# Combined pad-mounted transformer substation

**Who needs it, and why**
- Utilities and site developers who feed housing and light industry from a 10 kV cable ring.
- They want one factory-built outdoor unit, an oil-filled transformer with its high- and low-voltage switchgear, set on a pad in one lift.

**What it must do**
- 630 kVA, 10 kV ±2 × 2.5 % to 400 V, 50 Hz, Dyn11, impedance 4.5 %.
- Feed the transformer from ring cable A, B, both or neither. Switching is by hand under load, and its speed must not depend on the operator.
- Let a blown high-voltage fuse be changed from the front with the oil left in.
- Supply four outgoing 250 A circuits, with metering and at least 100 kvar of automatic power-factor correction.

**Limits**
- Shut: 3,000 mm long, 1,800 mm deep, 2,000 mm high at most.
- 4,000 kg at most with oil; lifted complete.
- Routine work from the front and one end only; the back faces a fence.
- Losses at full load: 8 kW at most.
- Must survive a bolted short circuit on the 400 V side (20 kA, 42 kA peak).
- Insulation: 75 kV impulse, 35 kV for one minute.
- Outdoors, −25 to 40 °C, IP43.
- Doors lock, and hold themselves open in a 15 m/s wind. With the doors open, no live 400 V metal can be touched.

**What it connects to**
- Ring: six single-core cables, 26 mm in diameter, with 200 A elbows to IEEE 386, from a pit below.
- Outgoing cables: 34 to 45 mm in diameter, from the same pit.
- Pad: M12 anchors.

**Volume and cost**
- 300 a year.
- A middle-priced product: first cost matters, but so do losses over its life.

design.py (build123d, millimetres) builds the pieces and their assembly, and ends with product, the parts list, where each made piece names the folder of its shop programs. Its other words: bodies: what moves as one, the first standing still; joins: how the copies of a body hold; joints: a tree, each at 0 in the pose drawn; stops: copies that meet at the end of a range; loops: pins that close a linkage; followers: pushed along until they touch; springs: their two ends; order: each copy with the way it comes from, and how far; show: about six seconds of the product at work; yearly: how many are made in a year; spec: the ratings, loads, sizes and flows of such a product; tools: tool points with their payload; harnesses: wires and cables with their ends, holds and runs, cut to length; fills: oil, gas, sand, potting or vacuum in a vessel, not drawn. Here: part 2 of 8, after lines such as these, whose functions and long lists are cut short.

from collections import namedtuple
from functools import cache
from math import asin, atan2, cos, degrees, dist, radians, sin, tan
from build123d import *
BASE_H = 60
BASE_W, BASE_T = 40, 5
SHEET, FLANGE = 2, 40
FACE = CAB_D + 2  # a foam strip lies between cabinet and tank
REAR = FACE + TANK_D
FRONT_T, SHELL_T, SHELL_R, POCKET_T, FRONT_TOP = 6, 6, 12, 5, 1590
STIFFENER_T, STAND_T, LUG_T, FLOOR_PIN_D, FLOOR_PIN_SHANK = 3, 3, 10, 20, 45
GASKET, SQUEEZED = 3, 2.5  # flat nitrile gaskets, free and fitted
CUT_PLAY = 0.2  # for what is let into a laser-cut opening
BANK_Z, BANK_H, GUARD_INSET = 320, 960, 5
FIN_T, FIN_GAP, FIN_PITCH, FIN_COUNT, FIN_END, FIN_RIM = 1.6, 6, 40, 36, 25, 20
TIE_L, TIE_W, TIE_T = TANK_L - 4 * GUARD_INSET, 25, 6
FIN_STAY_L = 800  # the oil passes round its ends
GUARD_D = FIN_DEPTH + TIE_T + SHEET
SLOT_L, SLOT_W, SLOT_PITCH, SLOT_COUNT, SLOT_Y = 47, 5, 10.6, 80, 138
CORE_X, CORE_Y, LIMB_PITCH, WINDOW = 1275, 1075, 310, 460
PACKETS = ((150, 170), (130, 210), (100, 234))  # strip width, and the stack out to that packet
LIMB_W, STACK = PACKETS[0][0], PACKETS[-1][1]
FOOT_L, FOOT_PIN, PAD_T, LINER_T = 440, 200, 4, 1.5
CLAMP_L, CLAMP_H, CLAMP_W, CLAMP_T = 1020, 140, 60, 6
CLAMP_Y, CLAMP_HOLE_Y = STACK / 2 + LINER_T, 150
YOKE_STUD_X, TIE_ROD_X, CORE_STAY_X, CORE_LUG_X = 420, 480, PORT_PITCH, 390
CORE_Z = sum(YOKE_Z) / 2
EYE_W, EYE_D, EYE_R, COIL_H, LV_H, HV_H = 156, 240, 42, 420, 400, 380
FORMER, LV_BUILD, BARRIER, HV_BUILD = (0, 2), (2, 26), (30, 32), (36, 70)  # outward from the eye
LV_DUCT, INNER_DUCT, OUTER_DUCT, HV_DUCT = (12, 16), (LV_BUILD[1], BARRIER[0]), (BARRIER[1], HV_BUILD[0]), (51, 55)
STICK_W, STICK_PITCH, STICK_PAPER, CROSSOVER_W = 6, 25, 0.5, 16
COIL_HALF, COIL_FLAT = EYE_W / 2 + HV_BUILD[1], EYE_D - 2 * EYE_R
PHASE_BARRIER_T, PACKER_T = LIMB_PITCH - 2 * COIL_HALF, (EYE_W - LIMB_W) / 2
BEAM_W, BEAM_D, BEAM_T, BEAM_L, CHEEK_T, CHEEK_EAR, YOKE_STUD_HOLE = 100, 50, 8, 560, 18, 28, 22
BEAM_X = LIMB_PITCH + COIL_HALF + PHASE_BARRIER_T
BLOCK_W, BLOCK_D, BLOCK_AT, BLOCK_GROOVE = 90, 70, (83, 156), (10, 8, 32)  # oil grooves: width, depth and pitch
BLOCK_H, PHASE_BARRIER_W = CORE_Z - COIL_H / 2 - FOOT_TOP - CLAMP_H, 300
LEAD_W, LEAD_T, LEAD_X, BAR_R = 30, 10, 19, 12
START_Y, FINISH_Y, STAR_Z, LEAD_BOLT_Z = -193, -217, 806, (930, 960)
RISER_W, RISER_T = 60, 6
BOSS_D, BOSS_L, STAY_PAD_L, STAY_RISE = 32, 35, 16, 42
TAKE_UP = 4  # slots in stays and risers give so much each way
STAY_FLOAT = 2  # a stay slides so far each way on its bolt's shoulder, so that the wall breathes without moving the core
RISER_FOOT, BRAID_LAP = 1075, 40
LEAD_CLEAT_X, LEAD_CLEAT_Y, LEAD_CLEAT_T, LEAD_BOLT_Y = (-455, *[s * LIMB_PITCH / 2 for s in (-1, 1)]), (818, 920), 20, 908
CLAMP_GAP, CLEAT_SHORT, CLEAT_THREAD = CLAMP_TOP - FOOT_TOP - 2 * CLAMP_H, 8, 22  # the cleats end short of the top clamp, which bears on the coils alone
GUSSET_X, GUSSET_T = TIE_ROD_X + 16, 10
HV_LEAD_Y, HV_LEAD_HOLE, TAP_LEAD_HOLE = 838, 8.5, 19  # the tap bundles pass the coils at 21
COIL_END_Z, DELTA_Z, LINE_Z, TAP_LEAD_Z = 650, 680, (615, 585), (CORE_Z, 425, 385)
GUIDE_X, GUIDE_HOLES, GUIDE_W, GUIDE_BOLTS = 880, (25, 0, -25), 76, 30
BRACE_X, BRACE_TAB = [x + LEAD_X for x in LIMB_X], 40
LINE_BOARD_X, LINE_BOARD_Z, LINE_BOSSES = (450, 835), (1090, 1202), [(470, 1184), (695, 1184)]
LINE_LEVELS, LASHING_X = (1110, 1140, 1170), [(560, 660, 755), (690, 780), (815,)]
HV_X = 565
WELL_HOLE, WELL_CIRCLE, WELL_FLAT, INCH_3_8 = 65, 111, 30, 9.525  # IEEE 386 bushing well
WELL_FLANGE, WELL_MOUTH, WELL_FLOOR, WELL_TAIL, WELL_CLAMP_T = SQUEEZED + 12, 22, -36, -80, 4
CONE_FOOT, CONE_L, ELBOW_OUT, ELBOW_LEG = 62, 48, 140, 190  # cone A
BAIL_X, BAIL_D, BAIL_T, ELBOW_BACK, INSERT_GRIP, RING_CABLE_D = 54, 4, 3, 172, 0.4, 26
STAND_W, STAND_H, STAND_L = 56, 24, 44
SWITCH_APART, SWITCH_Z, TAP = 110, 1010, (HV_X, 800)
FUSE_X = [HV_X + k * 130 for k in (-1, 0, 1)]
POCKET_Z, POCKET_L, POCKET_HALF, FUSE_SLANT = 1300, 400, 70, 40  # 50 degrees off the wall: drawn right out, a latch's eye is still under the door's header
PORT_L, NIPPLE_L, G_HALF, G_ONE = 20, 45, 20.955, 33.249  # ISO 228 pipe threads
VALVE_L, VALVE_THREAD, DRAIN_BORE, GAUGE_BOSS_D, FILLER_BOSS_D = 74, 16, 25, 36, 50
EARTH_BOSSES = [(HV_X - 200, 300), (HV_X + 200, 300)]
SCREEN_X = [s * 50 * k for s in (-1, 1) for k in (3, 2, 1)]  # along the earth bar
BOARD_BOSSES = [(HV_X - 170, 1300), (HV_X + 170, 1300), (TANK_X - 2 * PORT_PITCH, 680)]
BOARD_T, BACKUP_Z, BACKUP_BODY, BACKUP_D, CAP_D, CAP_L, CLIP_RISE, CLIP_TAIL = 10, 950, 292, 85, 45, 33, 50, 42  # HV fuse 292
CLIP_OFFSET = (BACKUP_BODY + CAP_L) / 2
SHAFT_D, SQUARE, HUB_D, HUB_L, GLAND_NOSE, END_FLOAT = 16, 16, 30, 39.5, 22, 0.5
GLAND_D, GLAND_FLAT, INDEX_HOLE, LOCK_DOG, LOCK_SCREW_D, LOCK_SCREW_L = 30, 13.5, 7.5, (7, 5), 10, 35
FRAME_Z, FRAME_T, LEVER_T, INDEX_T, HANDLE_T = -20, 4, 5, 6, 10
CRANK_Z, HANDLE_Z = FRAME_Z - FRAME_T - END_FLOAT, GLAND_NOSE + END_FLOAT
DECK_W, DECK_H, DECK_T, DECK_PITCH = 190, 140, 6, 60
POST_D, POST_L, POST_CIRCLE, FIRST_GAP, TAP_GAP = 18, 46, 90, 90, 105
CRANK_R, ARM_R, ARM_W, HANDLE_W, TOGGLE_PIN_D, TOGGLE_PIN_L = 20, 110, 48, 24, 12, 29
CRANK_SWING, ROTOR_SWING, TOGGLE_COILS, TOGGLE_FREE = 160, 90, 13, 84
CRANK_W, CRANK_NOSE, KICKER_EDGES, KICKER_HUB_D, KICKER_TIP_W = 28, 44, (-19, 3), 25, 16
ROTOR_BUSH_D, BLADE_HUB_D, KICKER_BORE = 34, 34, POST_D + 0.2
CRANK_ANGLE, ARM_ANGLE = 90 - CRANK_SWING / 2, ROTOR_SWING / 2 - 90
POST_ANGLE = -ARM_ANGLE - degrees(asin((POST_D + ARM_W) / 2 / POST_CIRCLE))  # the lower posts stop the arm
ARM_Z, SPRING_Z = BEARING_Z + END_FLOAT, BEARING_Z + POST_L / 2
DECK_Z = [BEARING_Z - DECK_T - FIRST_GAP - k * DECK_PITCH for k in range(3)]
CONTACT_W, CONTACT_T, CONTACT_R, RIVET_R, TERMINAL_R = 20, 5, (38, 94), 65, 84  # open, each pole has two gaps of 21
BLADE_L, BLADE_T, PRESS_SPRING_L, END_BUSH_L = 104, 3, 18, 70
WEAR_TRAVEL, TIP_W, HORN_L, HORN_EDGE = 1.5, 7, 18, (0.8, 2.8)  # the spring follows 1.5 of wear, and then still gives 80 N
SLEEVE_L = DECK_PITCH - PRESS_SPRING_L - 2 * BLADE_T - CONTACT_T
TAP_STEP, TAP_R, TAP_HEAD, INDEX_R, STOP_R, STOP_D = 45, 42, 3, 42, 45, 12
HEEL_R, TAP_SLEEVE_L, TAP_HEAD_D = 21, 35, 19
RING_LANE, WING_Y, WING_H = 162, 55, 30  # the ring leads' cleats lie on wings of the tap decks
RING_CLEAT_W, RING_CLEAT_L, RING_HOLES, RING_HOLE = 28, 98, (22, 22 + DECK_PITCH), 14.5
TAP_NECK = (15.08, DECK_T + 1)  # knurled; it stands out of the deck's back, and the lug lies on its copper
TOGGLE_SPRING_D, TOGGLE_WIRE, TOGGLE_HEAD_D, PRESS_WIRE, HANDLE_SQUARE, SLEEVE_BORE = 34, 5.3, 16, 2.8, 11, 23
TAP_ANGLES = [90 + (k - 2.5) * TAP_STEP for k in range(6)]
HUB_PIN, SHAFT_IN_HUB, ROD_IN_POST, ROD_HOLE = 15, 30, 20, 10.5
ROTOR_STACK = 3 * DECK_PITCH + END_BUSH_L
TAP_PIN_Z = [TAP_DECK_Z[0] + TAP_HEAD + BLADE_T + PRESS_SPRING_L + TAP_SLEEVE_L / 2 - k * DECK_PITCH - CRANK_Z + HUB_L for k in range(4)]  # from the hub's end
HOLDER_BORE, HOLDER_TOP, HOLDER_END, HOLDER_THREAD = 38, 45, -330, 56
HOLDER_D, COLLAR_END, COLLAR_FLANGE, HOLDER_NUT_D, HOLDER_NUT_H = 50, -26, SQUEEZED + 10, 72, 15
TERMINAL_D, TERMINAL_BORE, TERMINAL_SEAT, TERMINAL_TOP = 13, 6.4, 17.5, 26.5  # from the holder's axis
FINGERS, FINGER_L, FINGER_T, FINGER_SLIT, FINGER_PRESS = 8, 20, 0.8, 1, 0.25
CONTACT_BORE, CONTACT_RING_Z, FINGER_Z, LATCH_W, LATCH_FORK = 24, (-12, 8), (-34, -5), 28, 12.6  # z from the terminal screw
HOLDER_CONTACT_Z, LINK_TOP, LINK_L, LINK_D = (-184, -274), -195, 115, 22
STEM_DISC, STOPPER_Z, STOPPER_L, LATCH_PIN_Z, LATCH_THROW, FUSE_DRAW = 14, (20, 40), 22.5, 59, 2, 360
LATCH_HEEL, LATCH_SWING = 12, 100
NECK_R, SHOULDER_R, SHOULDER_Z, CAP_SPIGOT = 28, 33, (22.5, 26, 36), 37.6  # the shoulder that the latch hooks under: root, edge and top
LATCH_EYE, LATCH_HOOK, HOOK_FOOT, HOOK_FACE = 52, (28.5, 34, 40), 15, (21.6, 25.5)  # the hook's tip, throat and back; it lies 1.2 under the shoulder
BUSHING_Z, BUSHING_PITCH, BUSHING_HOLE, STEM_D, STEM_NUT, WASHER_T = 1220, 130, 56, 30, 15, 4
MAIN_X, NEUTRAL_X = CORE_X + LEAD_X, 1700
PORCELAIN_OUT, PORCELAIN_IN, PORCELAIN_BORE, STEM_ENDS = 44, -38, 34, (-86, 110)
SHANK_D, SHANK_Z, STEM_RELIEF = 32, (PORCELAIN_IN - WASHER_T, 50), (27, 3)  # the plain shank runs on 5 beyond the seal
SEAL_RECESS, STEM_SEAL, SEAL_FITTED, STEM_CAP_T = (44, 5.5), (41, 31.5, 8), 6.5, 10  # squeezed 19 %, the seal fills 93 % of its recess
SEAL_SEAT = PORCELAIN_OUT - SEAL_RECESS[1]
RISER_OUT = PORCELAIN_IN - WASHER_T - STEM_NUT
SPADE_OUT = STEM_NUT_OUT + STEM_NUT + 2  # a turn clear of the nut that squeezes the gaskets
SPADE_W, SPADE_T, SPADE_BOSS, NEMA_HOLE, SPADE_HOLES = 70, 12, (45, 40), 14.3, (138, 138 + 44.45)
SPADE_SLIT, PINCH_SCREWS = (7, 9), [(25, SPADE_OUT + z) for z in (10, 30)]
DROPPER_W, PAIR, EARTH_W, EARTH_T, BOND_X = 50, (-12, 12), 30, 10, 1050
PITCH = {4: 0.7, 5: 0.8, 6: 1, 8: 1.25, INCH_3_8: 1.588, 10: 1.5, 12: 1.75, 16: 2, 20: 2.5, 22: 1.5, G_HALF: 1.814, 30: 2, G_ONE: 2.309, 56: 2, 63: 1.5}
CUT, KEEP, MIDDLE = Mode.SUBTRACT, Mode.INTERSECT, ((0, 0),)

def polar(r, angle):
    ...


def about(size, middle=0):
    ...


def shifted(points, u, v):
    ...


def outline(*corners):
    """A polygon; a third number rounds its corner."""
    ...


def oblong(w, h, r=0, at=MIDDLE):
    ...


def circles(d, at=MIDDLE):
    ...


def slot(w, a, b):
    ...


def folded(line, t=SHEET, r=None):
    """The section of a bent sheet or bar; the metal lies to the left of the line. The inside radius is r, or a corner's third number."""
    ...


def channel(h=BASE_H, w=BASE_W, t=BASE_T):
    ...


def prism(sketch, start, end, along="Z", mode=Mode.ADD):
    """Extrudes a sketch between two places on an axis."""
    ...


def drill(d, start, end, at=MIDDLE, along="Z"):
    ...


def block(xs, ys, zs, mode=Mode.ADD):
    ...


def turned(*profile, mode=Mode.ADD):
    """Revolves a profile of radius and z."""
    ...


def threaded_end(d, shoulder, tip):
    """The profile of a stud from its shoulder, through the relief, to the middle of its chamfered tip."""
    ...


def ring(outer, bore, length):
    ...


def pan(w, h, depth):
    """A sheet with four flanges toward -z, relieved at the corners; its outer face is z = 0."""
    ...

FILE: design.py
def make_fin_stay():
    """A bar inside each fin at half its depth, spot-welded to both faces every 40. The faces then span 120, and bear 170 MPa at the relief setting and the oil's head."""
    with BuildPart() as stay:
        prism(oblong(FIN_GAP, FIN_GAP), *about(FIN_STAY_L))
    return stay.part


def make_fin_tie():
    with BuildPart() as tie:
        block(about(TIE_L), (0, TIE_T), about(TIE_W))
    return tie.part


def make_fin_guard():
    slots = [(SLOT_Y, (k - (SLOT_COUNT - 1) / 2) * SLOT_PITCH) for k in range(SLOT_COUNT)]
    with BuildPart() as guard:
        prism(folded([(30, GUARD_D), (0, GUARD_D), (0, 0), (30, 0)]), *about(BANK_H))
        prism(oblong(SLOT_L, SLOT_W, at=slots), 0, SHEET, "X", CUT)
    return guard.part


def make_wall_boss():
    with BuildPart() as boss:
        prism(circles(BOSS_D), 0, BOSS_L)
        drill(12, BOSS_L - 24, BOSS_L)
        drill(10.2, BOSS_L - 30, BOSS_L)
    return boss.part


def make_stay_pad():
    """Low, so that the coils pass it on the crane."""
    return ring(BOSS_D, 12, STAY_PAD_L)


def make_gauge_boss():
    return ring(GAUGE_BOSS_D, G_HALF, PORT_L)


def make_filler_boss():
    return ring(FILLER_BOSS_D, G_ONE, PORT_L)


def make_drain_nipple():
    with BuildPart() as nipple:
        turned((DRAIN_BORE / 2, 0), (G_ONE / 2, 0), (G_ONE / 2, NIPPLE_L - 1.5), (G_ONE / 2 - 1.5, NIPPLE_L), (DRAIN_BORE / 2, NIPPLE_L))  # G1
    return nipple.part


def make_parking_stand():
    left, right = about(STAND_W)
    with BuildPart() as stand:
        prism(folded([(right, 0), (right, STAND_H), (left, STAND_H), (left, 0)], STAND_T), *about(STAND_L), "Y")
        prism(slot(16, (0, 0), (0, STAND_L)), STAND_H - STAND_T, STAND_H, mode=CUT)
    return stand.part


def make_drip_tray():
    """Its corners are seal-welded."""
    return pan(POCKET_L, 140, 25)


def make_hv_earth_bar():
    with BuildPart() as bar:
        prism(oblong(460, EARTH_W), 0, EARTH_T)
        drill(13.5, 0, EARTH_T, [(x - HV_X, 0) for x, z in EARTH_BOSSES] + [(0, 0)])
        drill(8, 0, EARTH_T, [(x, 0) for x in SCREEN_X])
    return bar.part


# ---- Core, coils and leads


def make_outer_limb():
    """Mitred at both ends; the window lies toward +x."""
    half = (WINDOW + LIMB_W) / 2
    with BuildPart() as limb:
        for width, stack in PACKETS:
            w = width / 2
            prism(outline((-w, -half - w), (w, w - half), (w, half - w), (-w, half + w)), *about(stack), "Y")
    return limb.part


def make_centre_limb():
    half = (WINDOW + LIMB_W) / 2
    with BuildPart() as limb:
        for width, stack in PACKETS:
            w = width / 2
            prism(outline((-w, w - half), (0, -half), (w, w - half), (w, half - w), (0, half), (-w, half - w)), *about(stack), "Y")
    return limb.part


def make_yoke():
    with BuildPart() as yoke:
        for width, stack in PACKETS:
            w = width / 2
            prism(outline((-LIMB_PITCH - w, -w), (LIMB_PITCH + w, -w), (LIMB_PITCH - w, w), (w, w), (0, 0), (-w, w), (w - LIMB_PITCH, w)), *about(stack), "Y")
    return yoke.part


def make_yoke_clamp():
    y, edge = CLAMP_HOLE_Y - CLAMP_Y, CORE_Y - LEAD_BOLT_Y - CLAMP_Y
    with BuildPart() as clamp:
        prism(channel(CLAMP_H, CLAMP_W, CLAMP_T), *about(CLAMP_L), "X")
        drill(YOKE_STUD_HOLE, 0, CLAMP_T, [(s * YOKE_STUD_X, CLAMP_H / 2) for s in (-1, 1)], "Y")
        drill(18, 0, CLAMP_H, [(s * TIE_ROD_X, y) for s in (-1, 1)])
        drill(13.5, 0, CLAMP_T, [(s * x, y) for s in (-1, 1) for x in (LIMB_PITCH, CORE_STAY_X)])
        drill(9, CLAMP_H - CLAMP_T, CLAMP_H, [(s * x, edge) for s in (-1, 1) for x in LEAD_CLEAT_X[:2]])
        drill(5, 0, CLAMP_T, [(x, edge) for x in BRACE_X])
        drill(5, 0, CLAMP_H, [(x, edge) for x in about(GUIDE_BOLTS, GUIDE_X - CORE_X)])
    return clamp.part


def make_clamp_gusset():
    """Welded between a clamp's flanges, beside the tie rod."""
    with BuildPart() as gusset:
        block(about(GUSSET_T), (0, 50), about(CLAMP_H - 2 * CLAMP_T))
    return gusset.part


def make_lead_cleat():
    """It carries the HV leads past the coils. Its foot is bolted to the bottom clamp, and a stud in its head slides in the top clamp."""
    ends = -CLAMP_GAP / 2, CLAMP_GAP / 2 - CLEAT_SHORT
    with BuildPart() as cleat:
        block([y - HV_LEAD_Y for y in LEAD_CLEAT_Y], ends, about(LEAD_CLEAT_T))
        drill(HV_LEAD_HOLE, *about(LEAD_CLEAT_T), [(0, z - CORE_Z) for z in (DELTA_Z, COIL_END_Z, *LINE_Z)])
        drill(TAP_LEAD_HOLE, *about(LEAD_CLEAT_T), [(0, z - CORE_Z) for z in TAP_LEAD_Z])
        for end, way in zip(ends, (1, -1)):
            for d, depth in ((8, CLEAT_THREAD), (6.8, CLEAT_THREAD + 4)):
                drill(d, end, end + way * depth, [(LEAD_BOLT_Y - HV_LEAD_Y, 0)], "Y")
    return cleat.part


def make_lead_guide():
    """One lies on each flange of the top clamp; they hold the three leads from the fuses apart."""
    front, back = HV_LEAD_Y - 14, LEAD_BOLT_Y + 17
    with BuildPart() as guide:
        prism(oblong(GUIDE_W, back - front, 8, [(0, (front + back) / 2 - LEAD_BOLT_Y)]), 0, LEAD_CLEAT_T)
        drill(HV_LEAD_HOLE, 0, LEAD_CLEAT_T, [(x, HV_LEAD_Y - LEAD_BOLT_Y) for x in GUIDE_HOLES])
        drill(5.5, 0, LEAD_CLEAT_T, [(x, 0) for x in about(GUIDE_BOLTS)])
    return guide.part


def make_lead_brace():
    """A comb on the top clamp; it holds the three LV leads apart against the force of a short circuit."""
    front, floor = (CORE_Y + y - LEAD_BOLT_Y for y in (FINISH_Y - LEAD_T + 1, FINISH_Y + 5))
    back, notch, tab = CORE_Y - CLAMP_Y - CLAMP_W - LEAD_BOLT_Y, LEAD_W / 2 + 0.25, BRACE_TAB / 2
    left, right = BRACE_X[0] - BRACE_TAB, BRACE_X[2] + BRACE_TAB
    notches = [corner for x in BRACE_X for corner in ((x - notch, front), (x - notch, floor, 4.5), (x + notch, floor, 4.5), (x + notch, front))]
    tabs = [corner for x in BRACE_X[::-1] for corner in ((x + tab, back, 5), (x + tab, 15, 5), (x - tab, 15, 5), (x - tab, back, 5))]
    with BuildPart() as brace:
        prism(outline((left, front, 5), *notches, (right, front, 5), (right, back, 5), *tabs, (left, back, 5)), 0, LEAD_CLEAT_T)
        drill(5.5, 0, LEAD_CLEAT_T, [(x, 0) for x in BRACE_X])
    return brace.part


def make_line_board():
    """It stands behind the front plate; the leads from the fuses are lashed to it through pairs of holes."""
    corner = LINE_BOARD_X[0], LINE_BOARD_Z[0]
    w, h = LINE_BOARD_X[1] - corner[0], LINE_BOARD_Z[1] - corner[1]
    lashings = [(x, z) for level, xs in zip(LINE_LEVELS, LASHING_X) for x in xs for z in about(16, level)]
    with BuildPart() as board:
        prism(oblong(w, h, 10, [(w / 2, h / 2)]), -BOARD_T, 0)
        drill(13.5, -BOARD_T, 0, shifted(LINE_BOSSES, *corner))
        drill(6, -BOARD_T, 0, shifted(lashings, *corner))
    return board.part


def make_clamp_liner():
    with BuildPart() as liner:
        prism(oblong(2 * LIMB_PITCH + LIMB_W, CLAMP_H), *about(LINER_T), "Y")
    return liner.part


def make_core_foot():
    with BuildPart() as foot:
        prism(Pos(-BASE_H / 2, 0) * Rot(0, 0, -90) * channel(), *about(FOOT_L), "Y")
        drill(13.5, -BASE_T, 0, [(0, s * CLAMP_HOLE_Y) for s in (-1, 1)])
        drill(FLOOR_PIN_D + 2, -BASE_T, 0, [(0, s * FOOT_PIN) for s in (-1, 1)])
    return foot.part


def make_foot_pad():
    with BuildPart() as pad:
        prism(oblong(BASE_H, STACK), 0, PAD_T)
    return pad.part


def make_core_stay():
    back = REAR - SHELL_T - STAY_PAD_L - STAY_FLOAT - CORE_Y
    with BuildPart() as stay:
        prism(folded([(-CLAMP_HOLE_Y - 22, 0), (back, 0), (back, STAY_RISE + 22)], CLAMP_T, 8), -25, 25, "X")
        for y in about(2 * CLAMP_HOLE_Y):
            prism(slot(15, (0, y - TAKE_UP), (0, y + TAKE_UP)), 0, CLAMP_T, mode=CUT)
        prism(slot(18, (0, STAY_RISE - TAKE_UP), (0, STAY_RISE + TAKE_UP)), back - CLAMP_T, back, "Y", CUT)
    return stay.part


def lead_side(out):
    """How much further a layer stands out in front, where it passes over the start bar and then the finish bar."""
    return 0 if out <= LV_BUILD[0] else LEAD_T if out <= LV_BUILD[1] else 2 * LEAD_T + INNER_DUCT[0] - INNER_DUCT[1]


def coil_outline(out):
    return oblong(EYE_W + 2 * out, EYE_D + 2 * out + lead_side(out), EYE_R + out, [(0, -lead_side(out) / 2)])


def coil_band(build):
    """A band round the eye, between two distances from it."""
    return coil_outline(build[1]) - coil_outline(build[0])


def crossover():
    """Where the conductor crosses a winding's own duct."""
    return oblong(CROSSOVER_W, EYE_D, at=[(0, -EYE_D / 2)])


def coil_layer(build, height, duct=None):
    with BuildPart() as layer:
        prism(coil_band(build), *about(height))
        if duct:
            prism(coil_band(duct) - crossover(), *about(height), mode=CUT)
    return layer.part


START_ROOT, FINISH_ROOT = -EYE_D / 2 - LV_BUILD[0], -EYE_D / 2 - LV_BUILD[1] - LEAD_T


def lv_layer(height):
    """The foil's room, with the fillers beside the start bar; all turns pass over that bar, and the finish bar lies outside them."""
    with BuildPart() as layer:
        add(coil_layer(LV_BUILD, height, LV_DUCT))
        block(about(LEAD_W, -LEAD_X), (START_ROOT - LEAD_T, START_ROOT), about(height), CUT)
    return layer.part


def make_coil_former():
    return coil_layer(FORMER, COIL_H)


def make_lv_winding():
    return lv_layer(LV_H)


def make_lv_end_ring():
    """Edge strips that are wound in with the foil."""
    return lv_layer((COIL_H - LV_H) / 2)


def make_duct_ladder(duct):
    """Pressboard sticks on a paper backing, wound in all round the coil."""
    path = coil_outline(duct[1]).wire()
    count = round(path.length / STICK_PITCH)
    sticks = [Plane(path @ (k / count), x_dir=path % (k / count), z_dir=(0, 0, 1)).location for k in range(count)]
    with BuildSketch() as rungs:
        with Locations(*sticks):
            Rectangle(STICK_W, 3 * LEAD_T)
    with BuildPart() as ladder:
        prism(rungs.sketch & coil_band(duct), *about(COIL_H))
        prism(coil_band((duct[1] - STICK_PAPER, duct[1])), *about(COIL_H))
        if duct == INNER_DUCT:
            block(about(LEAD_W + 2, LEAD_X), (FINISH_ROOT - 2 * LEAD_T, 0), about(COIL_H), CUT)
        elif duct != OUTER_DUCT:
            prism(crossover(), *about(COIL_H), mode=CUT)
    return ladder.part


def make_coil_barrier():
    return coil_layer(BARRIER, COIL_H)


def make_hv_winding():
    return coil_layer(HV_BUILD, HV_H, HV_DUCT)


def make_hv_end_ring():
    """Edge strips that are wound in with the layers."""
    return coil_layer(HV_BUILD, (COIL_H - HV_H) / 2, HV_DUCT)


def make_phase_barrier():
    """It fills the gap between two coils, or between a coil and its end beam."""
    with BuildPart() as barrier:
        block((0, PHASE_BARRIER_T), about(PHASE_BARRIER_W), about(COIL_H))
    return barrier.part


def make_limb_packer():
    """Driven in between the limb and a flat of the former."""
    with BuildPart() as packer:
        block(about(PACKER_T), about(COIL_FLAT), about(COIL_H))
    return packer.part


def make_end_beam():
    """Two lie side by side between their cheeks; the 190 kN on an outer flat bend them to 305 MPa."""
    with BuildPart() as beam:
        prism(oblong(BEAM_D, BEAM_W, 2 * BEAM_T) - oblong(BEAM_D - 2 * BEAM_T, BEAM_W - 2 * BEAM_T, BEAM_T), *about(BEAM_L))
    return beam.part


def make_beam_cheek():
    """It hangs on the yoke studs between the clamps; the slot lets the tie rods draw the top clamps onto the coils."""
    stud, z = YOKE_STUD_X - BEAM_X, (CLAMP_GAP + CLAMP_H) / 2
    side = [(BEAM_D, BEAM_L / 2), (0, z + CHEEK_EAR), (stud - CHEEK_EAR, z + CHEEK_EAR, 20), (stud - CHEEK_EAR, z - CHEEK_EAR, 20), (0, z - 2 * CHEEK_EAR, 20)]
    with BuildPart() as cheek:
        prism(outline(*side, *[(c[0], -c[1], *c[2:]) for c in side[::-1]]), *about(CHEEK_T), "Y")
        drill(YOKE_STUD_HOLE - 1, *about(CHEEK_T), [(stud, -z)], "Y")
        prism(slot(YOKE_STUD_HOLE - 1, (stud, z - 4), (stud, z + 4)), *about(CHEEK_T), "Y", CUT)
    return cheek.part


def make_coil_block():
    """Eight clamp a coil's ends; the grooves on the coil's side keep its ducts open."""
    wide, deep, pitch = BLOCK_GROOVE
    with BuildPart() as piece:
        Box(BLOCK_W, BLOCK_D, BLOCK_H)
        prism(oblong(wide, BLOCK_D, at=[(x, 0) for x in about(pitch)]), BLOCK_H / 2 - deep, BLOCK_H / 2, mode=CUT)
    return piece.part


def coil_lead(root, y, top):
    """A bar that runs down the whole foil, and steps out over the coil and up in front of the clamp."""
    step = COIL_H / 2 + BAR_R + LEAD_T
    with BuildPart() as lead:
        prism(folded([(root, -LV_H / 2), (root, step), (y, step), (y, top - CORE_Z)], LEAD_T, BAR_R), *about(LEAD_W), "X")
    return lead.part


def make_start_lead():
    return coil_lead(START_ROOT, START_Y, STAR_Z + RISER_W / 2)


def make_finish_lead():
    with BuildPart() as lead:
        add(coil_lead(FINISH_ROOT, FINISH_Y, LEAD_BOLT_Z[1] + 15))
        drill(11, FINISH_Y - LEAD_T, FINISH_Y, [(0, z - CORE_Z) for z in LEAD_BOLT_Z], "Y")  # bar end 30
    return lead.part


def make_star_bar():
    """Its tail rises beside the finish leads, within reach from the tank's rim."""
    left, (inner, outer), (low, high), top = -LIMB_PITCH - LEAD_X - LEAD_W / 2, about(RISER_W, NEUTRAL_X - CORE_X), about(RISER_W), LEAD_BOLT_Z[1] + 15 - STAR_Z
    with BuildPart() as bar:
        prism(outline((left, low), (outer, low, 10), (outer, top), (inner, top), (inner, high, 10), (left, high)), 0, RISER_T, "Y")
        drill(11, 0, RISER_T, [(NEUTRAL_X - CORE_X, z - STAR_Z) for z in LEAD_BOLT_Z], "Y")
    return bar.part


def riser(shift):
    """From a bushing's stem down, and shift to the side, to the lap of its braid."""
    low, w = RISER_FOOT - BUSHING_Z, RISER_W / 2
    with BuildPart() as bar:
        if shift:
            knee = low + BRAID_LAP
            prism(slot(RISER_W, (0, 0), (shift, knee)) + oblong(RISER_W, BRAID_LAP, at=[(shift, (low + knee) / 2)]), 0, RISER_T, "Y")
        else:
            block((-w, w), (0, RISER_T), (low, w))
        prism(slot(STEM_D + 1, (-TAKE_UP, 0), (TAKE_UP, 0)), 0, RISER_T, "Y", CUT)
    return bar.part


def make_riser_a():
    return riser(BUSHING_PITCH - LIMB_PITCH)


def make_riser_b():
    return riser(0)


def make_riser_c():
    return riser(LIMB_PITCH - BUSHING_PITCH)


def make_neutral_riser():
    return riser(0)


def make_riser_braid(face):
    """From two bolts behind a face of the coil's lead, in a slack S, to the back of its riser: no movement of core or tank reaches the bushing."""
    step, low = FACE - RISER_OUT + RISER_T - CORE_Y - face, LEAD_BOLT_Z[0]
    line = [(step, RISER_FOOT + BRAID_LAP), (step, RISER_FOOT - 40), (0, LEAD_BOLT_Z[1] + 55), (0, low - 15)]
    with BuildPart() as braid:
        prism(folded(shifted(line, 0, low), RISER_T, 20), *about(RISER_W), "X")
        drill(11, 0, RISER_T, [(0, z - low) for z in LEAD_BOLT_Z], "Y")
    return braid.part


# ---- Bushings; z counts outward from the front plate's face

WELL_STUDS = [polar(WELL_CIRCLE / 2, angle) for angle in (90, 210, 330)]
WELL_CONE = [(16, WELL_FLOOR), (22, WELL_MOUTH)]
WELL_CORE = [(8, WELL_FLOOR), (8, -52), (6, -54), (6, -58), (8, -60)]


def make_bushing_well():
    with BuildPart() as well:
        turned(*WELL_CORE, (8, WELL_TAIL + 5), (18, WELL_TAIL + 5, 4), (30.5, -32, 10), (31.5, SQUEEZED), (44, SQUEEZED), (43.5, WELL_FLANGE),
               (33, WELL_FLANGE), (32.5, WELL_MOUTH), *WELL_CONE[::-1])
        for s in (-1, 1):  # flats key it to its clamp
            block((s * WELL_FLAT, s * 34), (-20, 20), (WELL_FLANGE, WELL_MOUTH), CUT)
    return well.part


def make_well_conductor():
    with BuildPart() as stud:
        turned(*threaded_end(INCH_3_8, WELL_FLOOR, WELL_FLOOR + 18)[::-1], *WELL_CORE, (8, WELL_TAIL), *threaded_end(10, WELL_TAIL, WELL_TAIL - 20))
    return stud.part


def make_well_gasket():
    return ring(88, 64, GASKET)


def make_well_clamp():
    with BuildPart() as clamp:
        with BuildSketch():
            Circle(50)
            with Locations(*WELL_STUDS):
                Circle(13)
                Circle(5.5, mode=CUT)
            with Locations((0, -5)):  # tabs for the elbow's bail
                RectangleRounded(2 * (BAIL_X + 9), 26, 3)
        extrude(amount=WELL_CLAMP_T)
        for x in about(2 * BAIL_X):
            prism(slot(BAIL_D + 0.6, (x, 0), (x, 10)), 0, WELL_CLAMP_T, mode=CUT)
        prism(circles(67) & oblong(2 * WELL_FLAT + 0.6, 70), 0, WELL_CLAMP_T, mode=CUT)
    return clamp.part


def make_bushing_insert():
    """Its rubber is squeezed into the well's cone, and drives the air out."""
    tip = CONE_FOOT + CONE_L
    with BuildPart() as insert:
        turned((0, WELL_FLOOR), *[(r + INSERT_GRIP, z) for r, z in WELL_CONE], (33, WELL_MOUTH), (33, 50, 3),
               (24.25, 50), (24.25, CONE_FOOT), (16.25, CONE_FOOT), (15.5, tip), (0, tip))  # cone A
        drill(7.9, tip - 40, tip)
        drill(INCH_3_8, WELL_FLOOR, WELL_FLOOR + 22)
    return insert.part


def make_elbow():
    tip = CONE_FOOT + CONE_L
    with BuildPart() as elbow:
        turned((0, 52), (32, 52), (32, 66), (29, 68), (27, ELBOW_BACK, 8), (0, ELBOW_BACK))
        prism(circles(48, [(0, ELBOW_OUT)]), -120, 0, "Y")
        prism(circles(38, [(0, ELBOW_OUT)]), -ELBOW_LEG, -120, "Y")
        prism(slot(34, (0, 170), (0, 188)), -5, 5, "X")  # eye for the stick
        drill(18, -5, 5, [(0, 188)], "X")
        turned((0, 52), (23.75, 52), (23.75, CONE_FOOT), (15.75, CONE_FOOT), (15, tip), (0, tip), mode=CUT)  # elbow A
        prism(circles(7.9), tip - 35, tip)
    return elbow.part

def make_elbow_bail():
    """Its two rods hook behind the well clamp's tabs; thumb nuts draw its yoke onto the elbow's back."""
    rods = [(x, 0) for x in about(2 * BAIL_X)]
    with BuildPart() as bail:
        prism(outline((-BAIL_X - 6, -10, 4), (BAIL_X + 6, -10, 4), (BAIL_X + 6, 8, 4), (15, 36, 6), (-15, 36, 6), (-BAIL_X - 6, 8, 4)), ELBOW_BACK, ELBOW_BACK + BAIL_T)
        prism(oblong(11, 36), ELBOW_BACK, ELBOW_BACK + BAIL_T, mode=CUT)
        prism(circles(BAIL_D, rods), WELL_FLANGE, ELBOW_BACK)
        prism(circles(2 * BAIL_D, rods), WELL_FLANGE - BAIL_T, WELL_FLANGE)
        prism(circles(11, rods), ELBOW_BACK + BAIL_T, ELBOW_BACK + 15)
    return bail.part


def make_outer_porcelain():
    bore, recess = PORCELAIN_BORE / 2, SEAL_RECESS[0] / 2
    with BuildPart() as body:
        turned((bore, -14), (27, -14), (27, SQUEEZED), (45, SQUEEZED, 2), (45, 16, 4), (35, 19, 3), (35, 28, 3), (45, 30, 3), (45, 38, 3),
               (33, PORCELAIN_OUT, 3), (recess, PORCELAIN_OUT), (recess, SEAL_SEAT), (bore, SEAL_SEAT))
    return body.part


def make_inner_porcelain():
    top = -FRONT_T - SQUEEZED
    with BuildPart() as body:
        turned((PORCELAIN_BORE / 2, PORCELAIN_IN), (36, PORCELAIN_IN, 3), (45, -24, 5), (45, top, 2), (28.5, top), (28.5, -17, 1), (PORCELAIN_BORE / 2, -17))
    return body.part


def make_bushing_gasket():
    return ring(84, 55, GASKET)


def make_stem_seal():
    """As cut; it is stretched onto the stem's plain shank, and the cap shuts it into the porcelain's recess."""
    return ring(*STEM_SEAL)


def make_stem_cap():
    return ring(60, SHANK_D + 0.3, STEM_CAP_T)


def make_stem_washer():
    return ring(60, SHANK_D + 1, WASHER_T)


def make_bushing_stem():
    """M30 x 2 at both ends. The inner nut is run home on the shank and brazed: it is the collar that places the stem, and its flats hold it while a joint is tightened."""
    r, root, relief = STEM_D / 2, STEM_RELIEF[0] / 2, STEM_RELIEF[1]
    inner, outer = ([(SHANK_D / 2, z), (root, z), (root, z + s * relief), (r, z + s * relief), (r, tip - s * 1.5), (r - 1.5, tip), (0, tip)]
                    for s, z, tip in zip((-1, 1), SHANK_Z, STEM_ENDS))
    with BuildPart() as stem:
        turned(*inner[::-1], *outer)
    return stem.part


def make_spade():
    """It is screwed on until its palm lies level; two screws then pinch its slit boss on the stem."""
    top, end = SPADE_BOSS[0] / 2, SPADE_OUT + SPADE_BOSS[1]
    with BuildPart() as spade:
        prism(oblong(SPADE_W, SPADE_BOSS[0]), SPADE_OUT, end)
        prism(oblong(SPADE_W, SPADE_T), SPADE_OUT, SPADE_HOLES[1] + 16)
        drill(STEM_D, SPADE_OUT, end)
        drill(STEM_D - PITCH[STEM_D], SPADE_OUT, end + 3 * PITCH[STEM_D])
        block((0, SPADE_W / 2), SPADE_SLIT, (SPADE_OUT, end), CUT)
        drill(8, -top, top, PINCH_SCREWS, "Y")
        drill(9, SPADE_SLIT[1], top, PINCH_SCREWS, "Y")
        drill(NEMA_HOLE, *about(SPADE_T), [(0, z) for z in SPADE_HOLES], "Y")  # NEMA pad 2
    return spade.part


# ---- Load switch and tap changer

POSTS = [polar(POST_CIRCLE, angle) for angle in (-POST_ANGLE, 180 + POST_ANGLE, POST_ANGLE, 180 - POST_ANGLE)]
CRANK_PIN, ARM_PIN = polar(CRANK_R, CRANK_ANGLE), polar(ARM_R, ARM_ANGLE)
KICKER_PIVOT = POSTS[3]
KICKER_ANGLE = degrees(atan2(ARM_PIN[1] - KICKER_PIVOT[1], ARM_PIN[0] - KICKER_PIVOT[0]))
KICKER_SWING = 90 + KICKER_ANGLE - degrees(asin((POST_D / 2 - KICKER_EDGES[0]) / dist(KICKER_PIVOT, POSTS[1])))  # until it lies on the post below


def handle_stops(swing):
    beyond = swing / 2 + degrees(asin((HANDLE_W + STOP_D) / 2 / STOP_R))
    return [polar(STOP_R, 90 - beyond), polar(STOP_R, 90 + beyond)]


def gland_hole():
    """Its flat keys the gland to the tank, and the index plate to the gland."""
    with BuildSketch() as hole:
        Circle(GLAND_D / 2 + 0.25)
        with Locations((0, -GLAND_FLAT - 0.25)):
            Rectangle(GLAND_D, 5, align=(Align.CENTER, Align.MAX), mode=CUT)
    return hole.sketch


def make_shaft_gland():
    seat, bore, r = -FRONT_T - SQUEEZED, SHAFT_D / 2, GLAND_D / 2
    with BuildPart() as gland:
        turned((bore + 1, FRAME_Z), (28, FRAME_Z), (28, seat), (r, seat), (r, GLAND_NOSE - 1.5), (r - 1.5, GLAND_NOSE), (bore, GLAND_NOSE), (bore, FRAME_Z + 3))
        block(about(GLAND_D), (-r, -GLAND_FLAT), (-FRONT_T - 0.5, GLAND_NOSE), CUT)
    return gland.part


def make_gland_gasket():
    return ring(56, GLAND_D, GASKET)


def make_operating_shaft():
    top = HANDLE_Z + HANDLE_T - 0.3
    with BuildPart() as shaft:
        prism(circles(SHAFT_D - 0.06), CRANK_Z - LEVER_T, HANDLE_Z)
        prism(oblong(HANDLE_SQUARE, HANDLE_SQUARE), HANDLE_Z, top)
        for z in (-8, 8):  # O-ring grooves
            turned((6, z - 1.7), (9, z - 1.7), (9, z + 1.7), (6, z + 1.7), mode=CUT)
        drill(6, top - 12, top)
        drill(5, top - 15, top)
    return shaft.part


def make_operating_handle():
    with BuildPart() as handle:
        with BuildSketch():
            Circle(16)
            Rectangle(78, HANDLE_W, align=(Align.MIN, Align.CENTER))
            with Locations((78, 0)):  # eye for the stick
                Circle(22)
                Circle(13, mode=CUT)
            Rectangle(HANDLE_SQUARE + 0.2, HANDLE_SQUARE + 0.2, mode=CUT)
        extrude(amount=HANDLE_T)
        drill(LOCK_SCREW_D, 0, HANDLE_T, [(INDEX_R, 0)])  # for the tap's locking screw; on a switch, for the operator's lock-out screw
    return handle.part


def index_plate(swing, step):
    with BuildPart() as plate:
        prism(circles(116) - gland_hole(), 0, INDEX_T)
        drill(STOP_D + CUT_PLAY, 0, INDEX_T, handle_stops(swing))
        drill(INDEX_HOLE, 0, INDEX_T, [polar(INDEX_R, 90 - swing / 2 + angle) for angle in range(0, swing + 1, step)])
    return plate.part


def make_switch_index_plate():
    return index_plate(CRANK_SWING, CRANK_SWING)


def make_tap_index_plate():
    return index_plate(4 * TAP_STEP, TAP_STEP)


def make_handle_stop():
    with BuildPart() as pin:
        prism(circles(STOP_D), 0, HANDLE_Z + HANDLE_T)
        chamfer(pin.edges().group_by(Axis.Z)[-1], 1)
    return pin.part


def deck(bore, thickness=DECK_T):
    with BuildPart() as plate:
        with BuildSketch():
            RectangleRounded(DECK_W, DECK_H, 15)
            Circle(bore / 2, mode=CUT)
        extrude(amount=-thickness)
        drill(ROD_HOLE, -thickness, 0, POSTS)
    return plate.part


def make_switch_frame():
    return deck(SHAFT_D + 2, FRAME_T)


def make_bearing_plate():
    return deck(ROTOR_BUSH_D + 0.1)


def make_switch_deck():
    with BuildPart() as plate:
        add(deck(BLADE_L + 8))
        drill(5.1, -DECK_T, 0, [(s * RIVET_R, 0) for s in (-1, 1)])
        drill(8.5, -DECK_T, 0, [(s * TERMINAL_R, 0) for s in (-1, 1)])
    return plate.part


def make_tap_deck():
    with BuildPart() as plate:
        add(deck(HUB_D + 0.3))
        prism(oblong(2 * RING_LANE + RING_CLEAT_W, WING_H, 3, [(0, -WING_Y), (0, WING_Y)]), -DECK_T, 0)
        fillet([plate.edges().filter_by(Axis.Z).sort_by_distance((x, y, 0))[0] for x in about(DECK_W) for y in about(2 * WING_Y - WING_H)], 8)
        drill(ROD_HOLE, -DECK_T, 0, POSTS)
        drill(round(TAP_NECK[0]), -DECK_T, 0, [polar(TAP_R, angle) for angle in TAP_ANGLES])
    return plate.part


def make_ring_cleat():
    """Bonded across the wings of two tap decks. It holds the ring leads against a through-fault; they are threaded before their lugs are crimped."""
    with BuildPart() as cleat:
        block(about(RING_CLEAT_W), (0, RING_CLEAT_L), (0, LEAD_CLEAT_T))
        drill(RING_HOLE, 0, LEAD_CLEAT_T, [(0, y) for y in RING_HOLES])
    return cleat.part


def make_switch_post():
    """Its spigot is plug-welded into the frame; the tie rod screws into its end."""
    with BuildPart() as post:
        prism(circles(POST_D), 0, POST_L)
        prism(circles(10), POST_L, POST_L + FRAME_T)
        drill(10, 0, ROD_IN_POST + 3)
        drill(8.5, 0, ROD_IN_POST + 8)
    return post.part


def make_deck_spacer():
    return ring(POST_D, ROD_HOLE, DECK_PITCH - DECK_T)


def make_switch_spacer():
    return ring(POST_D, ROD_HOLE, FIRST_GAP)


def make_tap_spacer():
    return ring(POST_D, ROD_HOLE, TAP_GAP - POST_L)


def make_switch_crank():
    with BuildPart() as crank:
        prism(slot(CRANK_W, (0, 0), (CRANK_NOSE, 0)), -LEVER_T, 0)  # its round head strikes the kicker
        drill(SHAFT_D + CUT_PLAY, -LEVER_T, 0)
        drill(TOGGLE_PIN_D + CUT_PLAY, -LEVER_T, 0, [(CRANK_R, 0)])
    return crank.part


def make_drive_arm():
    with BuildPart() as arm:
        prism(slot(ARM_W, (0, 0), (ARM_R, 0)), 0, LEVER_T)
        drill(TOGGLE_PIN_D + CUT_PLAY, 0, LEVER_T, [(ARM_R, 0)])
    return arm.part


def make_kicker():
    """It lies on the drive arm's pin. If the blades stick, the crank's head presses it down and so drives the rotor out of its contacts."""
    (low, high), tip, rest = KICKER_EDGES, dist(KICKER_PIVOT, ARM_PIN) + 7, TOGGLE_PIN_D / 2
    with BuildPart() as kicker:
        prism(outline((0, low), (112, low, 10), (148, rest, 6), (tip, rest, 3), (tip, rest + KICKER_TIP_W, 6), (140, rest + KICKER_TIP_W, 10), (108, high, 10), (0, high)), -LEVER_T, 0)
        prism(circles(-2 * low), -LEVER_T, 0)
        drill(KICKER_HUB_D + CUT_PLAY, -LEVER_T, 0)
    return kicker.part


def make_kicker_hub():
    return ring(KICKER_HUB_D, KICKER_BORE, POST_L - 2 * END_FLOAT)


def spring_pin(length, head):
    r, (low, high) = TOGGLE_PIN_D / 2, about(TOGGLE_WIRE + 0.5, SPRING_Z - ARM_Z)
    with BuildPart() as pin:
        prism(circles(TOGGLE_PIN_D), 0, length)
        prism(circles(head), high, length)
        turned((r - 0.5, low), (r, low), (r, high), (r - 0.5, high), mode=CUT)  # seat of the spring's hook
    return pin.part


def make_toggle_pin():
    return spring_pin(TOGGLE_PIN_L, TOGGLE_HEAD_D)


def make_arm_pin():
    """It reaches on past the spring's hook to the kicker."""
    return spring_pin(CRANK_Z - END_FLOAT - ARM_Z, TOGGLE_PIN_D)


def make_toggle_spring():
    """Its hooks swivel on both pins; at dead centre it is 118 long."""
    return ring(TOGGLE_SPRING_D, TOGGLE_SPRING_D - 2 * TOGGLE_WIRE, dist(CRANK_PIN, ARM_PIN) - TOGGLE_PIN_D)


def make_rotor_hub():
    with BuildPart() as hub:
        with BuildSketch():
            Circle(HUB_D / 2)
            Rectangle(SQUARE + 0.1, SQUARE + 0.1, mode=CUT)
        extrude(amount=HUB_L)
        drill(5, *about(HUB_D), [(0, HUB_PIN)], "Y")
    return hub.part


def square_shaft(end, pins):
    """From inside the hub, whose end is z = 0, through the stack."""
    with BuildPart() as shaft:
        prism(oblong(SQUARE, SQUARE), end, SHAFT_IN_HUB)
        drill(5, *about(SQUARE), [(0, z) for z in (HUB_PIN, *pins)], "Y")
    return shaft.part


def make_rotor_shaft():
    return square_shaft(-ROTOR_STACK - 12, [-ROTOR_STACK - 2.5])


def make_tap_shaft():
    return square_shaft(TAP_PIN_Z[-1] - TAP_SLEEVE_L / 2, TAP_PIN_Z)


def make_rotor_sleeve():
    return ring(HUB_D, SLEEVE_BORE, SLEEVE_L)


def make_rotor_end_bush():
    """Its flange lies behind the last bearing plate and keeps the rotor in place."""
    with BuildPart() as bush:
        prism(circles(HUB_D), 0, END_BUSH_L)
        prism(circles(HUB_D + 10), 0, DECK_Z[2] - DECK_PITCH - DECK_T - END_FLOAT - (ARM_Z - HUB_L - ROTOR_STACK))
        drill(SLEEVE_BORE, 0, END_BUSH_L)
    return bush.part


def make_tap_sleeve():
    """Pinned to the shaft; it runs in one deck, and backs the spring of the next."""
    with BuildPart() as sleeve:
        add(ring(HUB_D, SLEEVE_BORE, TAP_SLEEVE_L))
        drill(5, *about(HUB_D), [(0, TAP_SLEEVE_L / 2)], "Y")
    return sleeve.part


def make_blade_spacer():
    """It keeps the open blades far enough apart to ride onto the horns; on the contacts it is free."""
    return ring(HUB_D, SLEEVE_BORE, CONTACT_T - WEAR_TRAVEL)


def make_contact_spring():
    """It presses a pair of blades, or a tap bridge, onto the fixed contacts."""
    return ring(HUB_D, HUB_D - 2 * PRESS_WIRE, PRESS_SPRING_L)


def make_moving_contact():
    with BuildPart() as blade:
        with BuildSketch():
            RectangleRounded(BLADE_L, CONTACT_W, 5)
            Circle(BLADE_HUB_D / 2)
            Rectangle(SQUARE + 0.2, SQUARE + 0.2, mode=CUT)
        extrude(amount=BLADE_T)
        for s in (-1, 1):  # the trailing corners are cut away, so that the copper parts first
            block((s * CONTACT_R[0], s * BLADE_L / 2), (s * (CONTACT_W / 2 - TIP_W), s * CONTACT_W / 2), (0, BLADE_T), CUT)
    return blade.part


def make_arcing_tip():
    """Tungsten-copper, brazed into each trailing corner of a pole's sprung blade; it leaves the horn last and meets it first."""
    (inner, outer), (low, high) = (CONTACT_R[0], BLADE_L / 2), (CONTACT_W / 2 - TIP_W, CONTACT_W / 2)
    with BuildPart() as tip:
        prism(outline((inner, low), (outer, low), (outer, high, 5), (inner, high)), 0, BLADE_T)
    return tip.part


def make_arcing_horn():
    """Tungsten-copper, brazed into the fixed contact's edge; it takes the arc, and its wedge leads the blades on."""
    edge = -CONTACT_W / 2
    with BuildPart() as horn:
        prism(outline((edge, HORN_EDGE[0]), (edge + TIP_W, 0), (edge + TIP_W, CONTACT_T), (edge, HORN_EDGE[1])), CONTACT_R[0], CONTACT_R[0] + HORN_L, "X")
    return horn.part


def make_fixed_contact():
    with BuildPart() as contact:
        block(CONTACT_R, about(CONTACT_W), (0, CONTACT_T))
        block((CONTACT_R[0], CONTACT_R[0] + HORN_L), (-CONTACT_W / 2, TIP_W - CONTACT_W / 2), (0, CONTACT_T), CUT)  # seat of the arcing horn
        drill(5.1, 0, CONTACT_T, [(RIVET_R, 0)])
        drill(8.5, 0, CONTACT_T, [(TERMINAL_R, 0)])
    return contact.part


def make_switch_link():
    reach = SWITCH_APART - TERMINAL_R
    with BuildPart() as link:
        prism(slot(CONTACT_W, (-reach, 0), (reach, 0)), 0, CONTACT_T)
        drill(8.5, 0, CONTACT_T, [(-reach, 0), (0, 0), (reach, 0)])
    return link.part


def make_tap_contact():
    neck, head = TAP_NECK[0] / 2, TAP_HEAD_D / 2
    with BuildPart() as stud:
        turned(*threaded_end(8, -TAP_NECK[1], -22)[::-1], (neck, -TAP_NECK[1]), (neck, 0), (head, 0), (head, TAP_HEAD - 1.8), (4, TAP_HEAD), (0, TAP_HEAD))
    return stud.part


def make_tap_bridge():
    """It slides on the square shaft and stands on two neighbouring contacts and its heel; its spring gives each contact 18 N, wherever the shaft floats."""
    reach, spread = TAP_R + 14, TAP_STEP / 2 + 9
    with BuildPart() as bridge:
        prism(outline((0, 0), (*polar(reach, 90 - spread), 5), (*polar(reach, 90 + spread), 5)) + circles(BLADE_HUB_D) + slot(16, (0, 0), (0, -HEEL_R)), 0, BLADE_T)
        prism(oblong(SQUARE + 0.2, SQUARE + 0.2), 0, BLADE_T, mode=CUT)
        drill(5.1, 0, BLADE_T, [(0, -HEEL_R)])
    return bridge.part


# ---- Fuses


def make_fuse_holder():
    bore, tube = HOLDER_BORE / 2, HOLDER_D / 2
    with BuildPart() as holder:
        turned((bore, HOLDER_END), (tube, HOLDER_END), (tube, HOLDER_TOP), (bore + 1, HOLDER_TOP), (bore, HOLDER_TOP - 3))
        drill(TERMINAL_D + 0.2, 0, tube, [(0, z) for z in HOLDER_CONTACT_Z], "Y")
        drill(12, *about(HOLDER_D + 2), [(0, -50), (0, -245)], "X")  # vent and oil way
    return holder.part


def make_holder_collar():
    """Bonded onto the holder's tube; its flange sits on the gasket, and the carrier's latch hooks under its shoulder."""
    bore, thread, (root, edge, top) = HOLDER_D / 2 + 0.1, HOLDER_THREAD / 2, SHOULDER_Z
    with BuildPart() as collar:
        turned((bore, COLLAR_END), (thread - 1.5, COLLAR_END), (thread, COLLAR_END + 1.5), (thread, SQUEEZED), (38, SQUEEZED), (38, COLLAR_FLANGE), (NECK_R, COLLAR_FLANGE),
               (NECK_R, root), (SHOULDER_R, edge), (SHOULDER_R, top), (bore, top))
    return collar.part


def make_holder_gasket():
    return ring(76, HOLDER_THREAD + 0.5, GASKET)


def make_holder_nut():
    with BuildPart() as nut:
        add(ring(HOLDER_NUT_D, HOLDER_THREAD, HOLDER_NUT_H))
        with PolarLocations(HOLDER_NUT_D / 2 - 4, 4), Locations(Pos(0, 0, HOLDER_NUT_H / 2) * Rot(0, -90, 0)):  # for a pin spanner
            Cylinder(2.5, 4, align=(Align.CENTER, Align.CENTER, Align.MAX), mode=CUT)
            Cone(2.5, 0, 1.7, align=(Align.CENTER, Align.CENTER, Align.MIN), mode=CUT)
    return nut.part


def make_holder_contact():
    """A ring for the terminal screw; the fingers are soldered into its lower end."""
    r, seat, (low, high) = CONTACT_BORE / 2, HOLDER_BORE / 2 - 0.15, CONTACT_RING_Z
    socket = r + FINGER_T + 0.05
    with BuildPart() as contact:
        turned((r + 2, high), (seat, high), (seat, low), (socket, low), (socket, FINGER_Z[1]), (r, FINGER_Z[1]), (r, high - 3))
        block(about(HOLDER_BORE), (TERMINAL_SEAT, HOLDER_BORE), CONTACT_RING_Z, CUT)
        drill(6, 0, HOLDER_BORE / 2, along="Y")
    return contact.part


def make_holder_terminal():
    """It passes through the holder's wall, so that the screw clamps lug and contact metal to metal."""
    return ring(TERMINAL_D, TERMINAL_BORE, TERMINAL_TOP - TERMINAL_SEAT)


def make_contact_fingers():
    """A slit sleeve, which the fuse's cap spreads; each finger presses with about 10 N."""
    r, tip, (low, high) = CONTACT_BORE / 2, LINK_D / 2 - FINGER_PRESS, FINGER_Z
    inside = [(tip, low), (tip, low + 4), (r, low + 8), (r, high)]
    with BuildPart() as sleeve:
        turned(*inside, *[(radius + FINGER_T, z) for radius, z in inside[::-1]])
        with PolarLocations(r, FINGERS), Locations((0, 0, low + FINGER_L / 2)):
            Box(8, FINGER_SLIT, FINGER_L, mode=CUT)
    return sleeve.part


def make_carrier_rod():
    with BuildPart() as rod:
        prism(circles(20), LINK_TOP, STEM_DISC)
        for end, way in ((LINK_TOP, 1), (STEM_DISC, -1)):
            drill(10, end, end + way * 23)
            drill(8.5, end, end + way * 28)
    return rod.part


def make_carrier_stem():
    top = LATCH_PIN_Z + 7
    with BuildPart() as stem:
        turned(*threaded_end(10, STEM_DISC, STEM_DISC - 20)[::-1], (18, STEM_DISC), (18, STOPPER_Z[0]), (6, STOPPER_Z[0]), (6, top - 1), (5, top), (0, top))
        drill(5, -6, 6, [(0, LATCH_PIN_Z)], "X")
    return stem.part


def make_carrier_stopper():
    """As moulded; the folded latch shortens it by 11 %, and it swells until it fills the holder's bore."""
    (low, high), bore = about(STOPPER_L), HOLDER_BORE / 2
    with BuildPart() as stopper:
        turned((6, low), (15, low), (bore + 0.1, -4), (bore + 0.3, 0), (bore + 0.1, 4), (15, high), (6, high))
    return stopper.part


def make_carrier_cap():
    with BuildPart() as cap:
        turned((6.1, STOPPER_Z[1]), (CAP_SPIGOT / 2, STOPPER_Z[1]), (CAP_SPIGOT / 2, HOLDER_TOP), (27, HOLDER_TOP), (27, HOLDER_TOP + 4), (6.1, HOLDER_TOP + 4))
    return cap.part


def latch_throat():
    """The room in the latch's hook, as y and z from its pin."""
    (tip, throat, _), (low, high), under = LATCH_HOOK, [z - LATCH_PIN_Z for z in HOOK_FACE], HOLDER_TOP + 4 - LATCH_PIN_Z
    return outline((-tip, low), (-tip, under), (-throat, under, 1), (-throat, high, 1))


def make_carrier_latch():
    """A fork with an eye and a hook. Folded, its eccentric draws the stem up against the cap, and the hook lies 4.5 under the holder's shoulder.
    Their faces slope at 35 degrees, 7 past dead centre, so that pressure on the carrier pulls the latch shut; 10 bar give 165 MPa in the hook."""
    r = LATCH_PIN_Z - HOLDER_TOP - 4 - LATCH_THROW
    reach, (tip, _, back) = r + LATCH_THROW, LATCH_HOOK
    with BuildPart() as latch:
        prism(circles(2 * r, [(0, -LATCH_THROW)]), *about(LATCH_W), "X")
        block(about(LATCH_W), (-back, 0), (-reach, -LATCH_THROW))
        block(about(LATCH_W), (0, r), (-LATCH_THROW, LATCH_HEEL))  # upright, this heel lies on the cap, and the stopper is slack by the whole throw
        block(about(LATCH_W), (-back, -tip), (HOOK_FOOT - LATCH_PIN_Z, -reach))
        prism(latch_throat(), *about(LATCH_W), "X", CUT)
        prism(circles(40, [(0, -LATCH_EYE)]), -reach, -LATCH_THROW)
        drill(23, -reach, 0, [(0, -LATCH_EYE)])
        block(about(LATCH_FORK), (-11, reach), (-reach, LATCH_HEEL), CUT)
        drill(5.1, *about(LATCH_W), along="X")
    return latch.part


def make_bayonet_fuse():
    with BuildPart() as link:
        turned((0, -LINK_L), (8, -LINK_L), (LINK_D / 2, 1.5 - LINK_L), (LINK_D / 2, 28 - LINK_L), (10, 29 - LINK_L), (10, -29), (LINK_D / 2, -28),
               (LINK_D / 2, 0), (5, 0), (5, 20), (0, 20))
    return link.part


CLIP_BOLTS = [(x, BACKUP_Z + s * (CLIP_OFFSET + tail)) for tail in (0, CLIP_TAIL) for x in FUSE_X for s in (-1, 1)]


def make_fuse_board():
    low, high = BOARD_BOSSES[2][1] - 30 - BACKUP_Z, BOARD_BOSSES[0][1] + 30 - BACKUP_Z
    with BuildPart() as board:
        prism(oblong(400, high - low, 15, [(0, (low + high) / 2)]), -BOARD_T, 0)
        drill(13.5, -BOARD_T, 0, shifted(BOARD_BOSSES, HV_X, BACKUP_Z))
        drill(9, -BOARD_T, 0, shifted(CLIP_BOLTS, HV_X, BACKUP_Z))
    return board.part
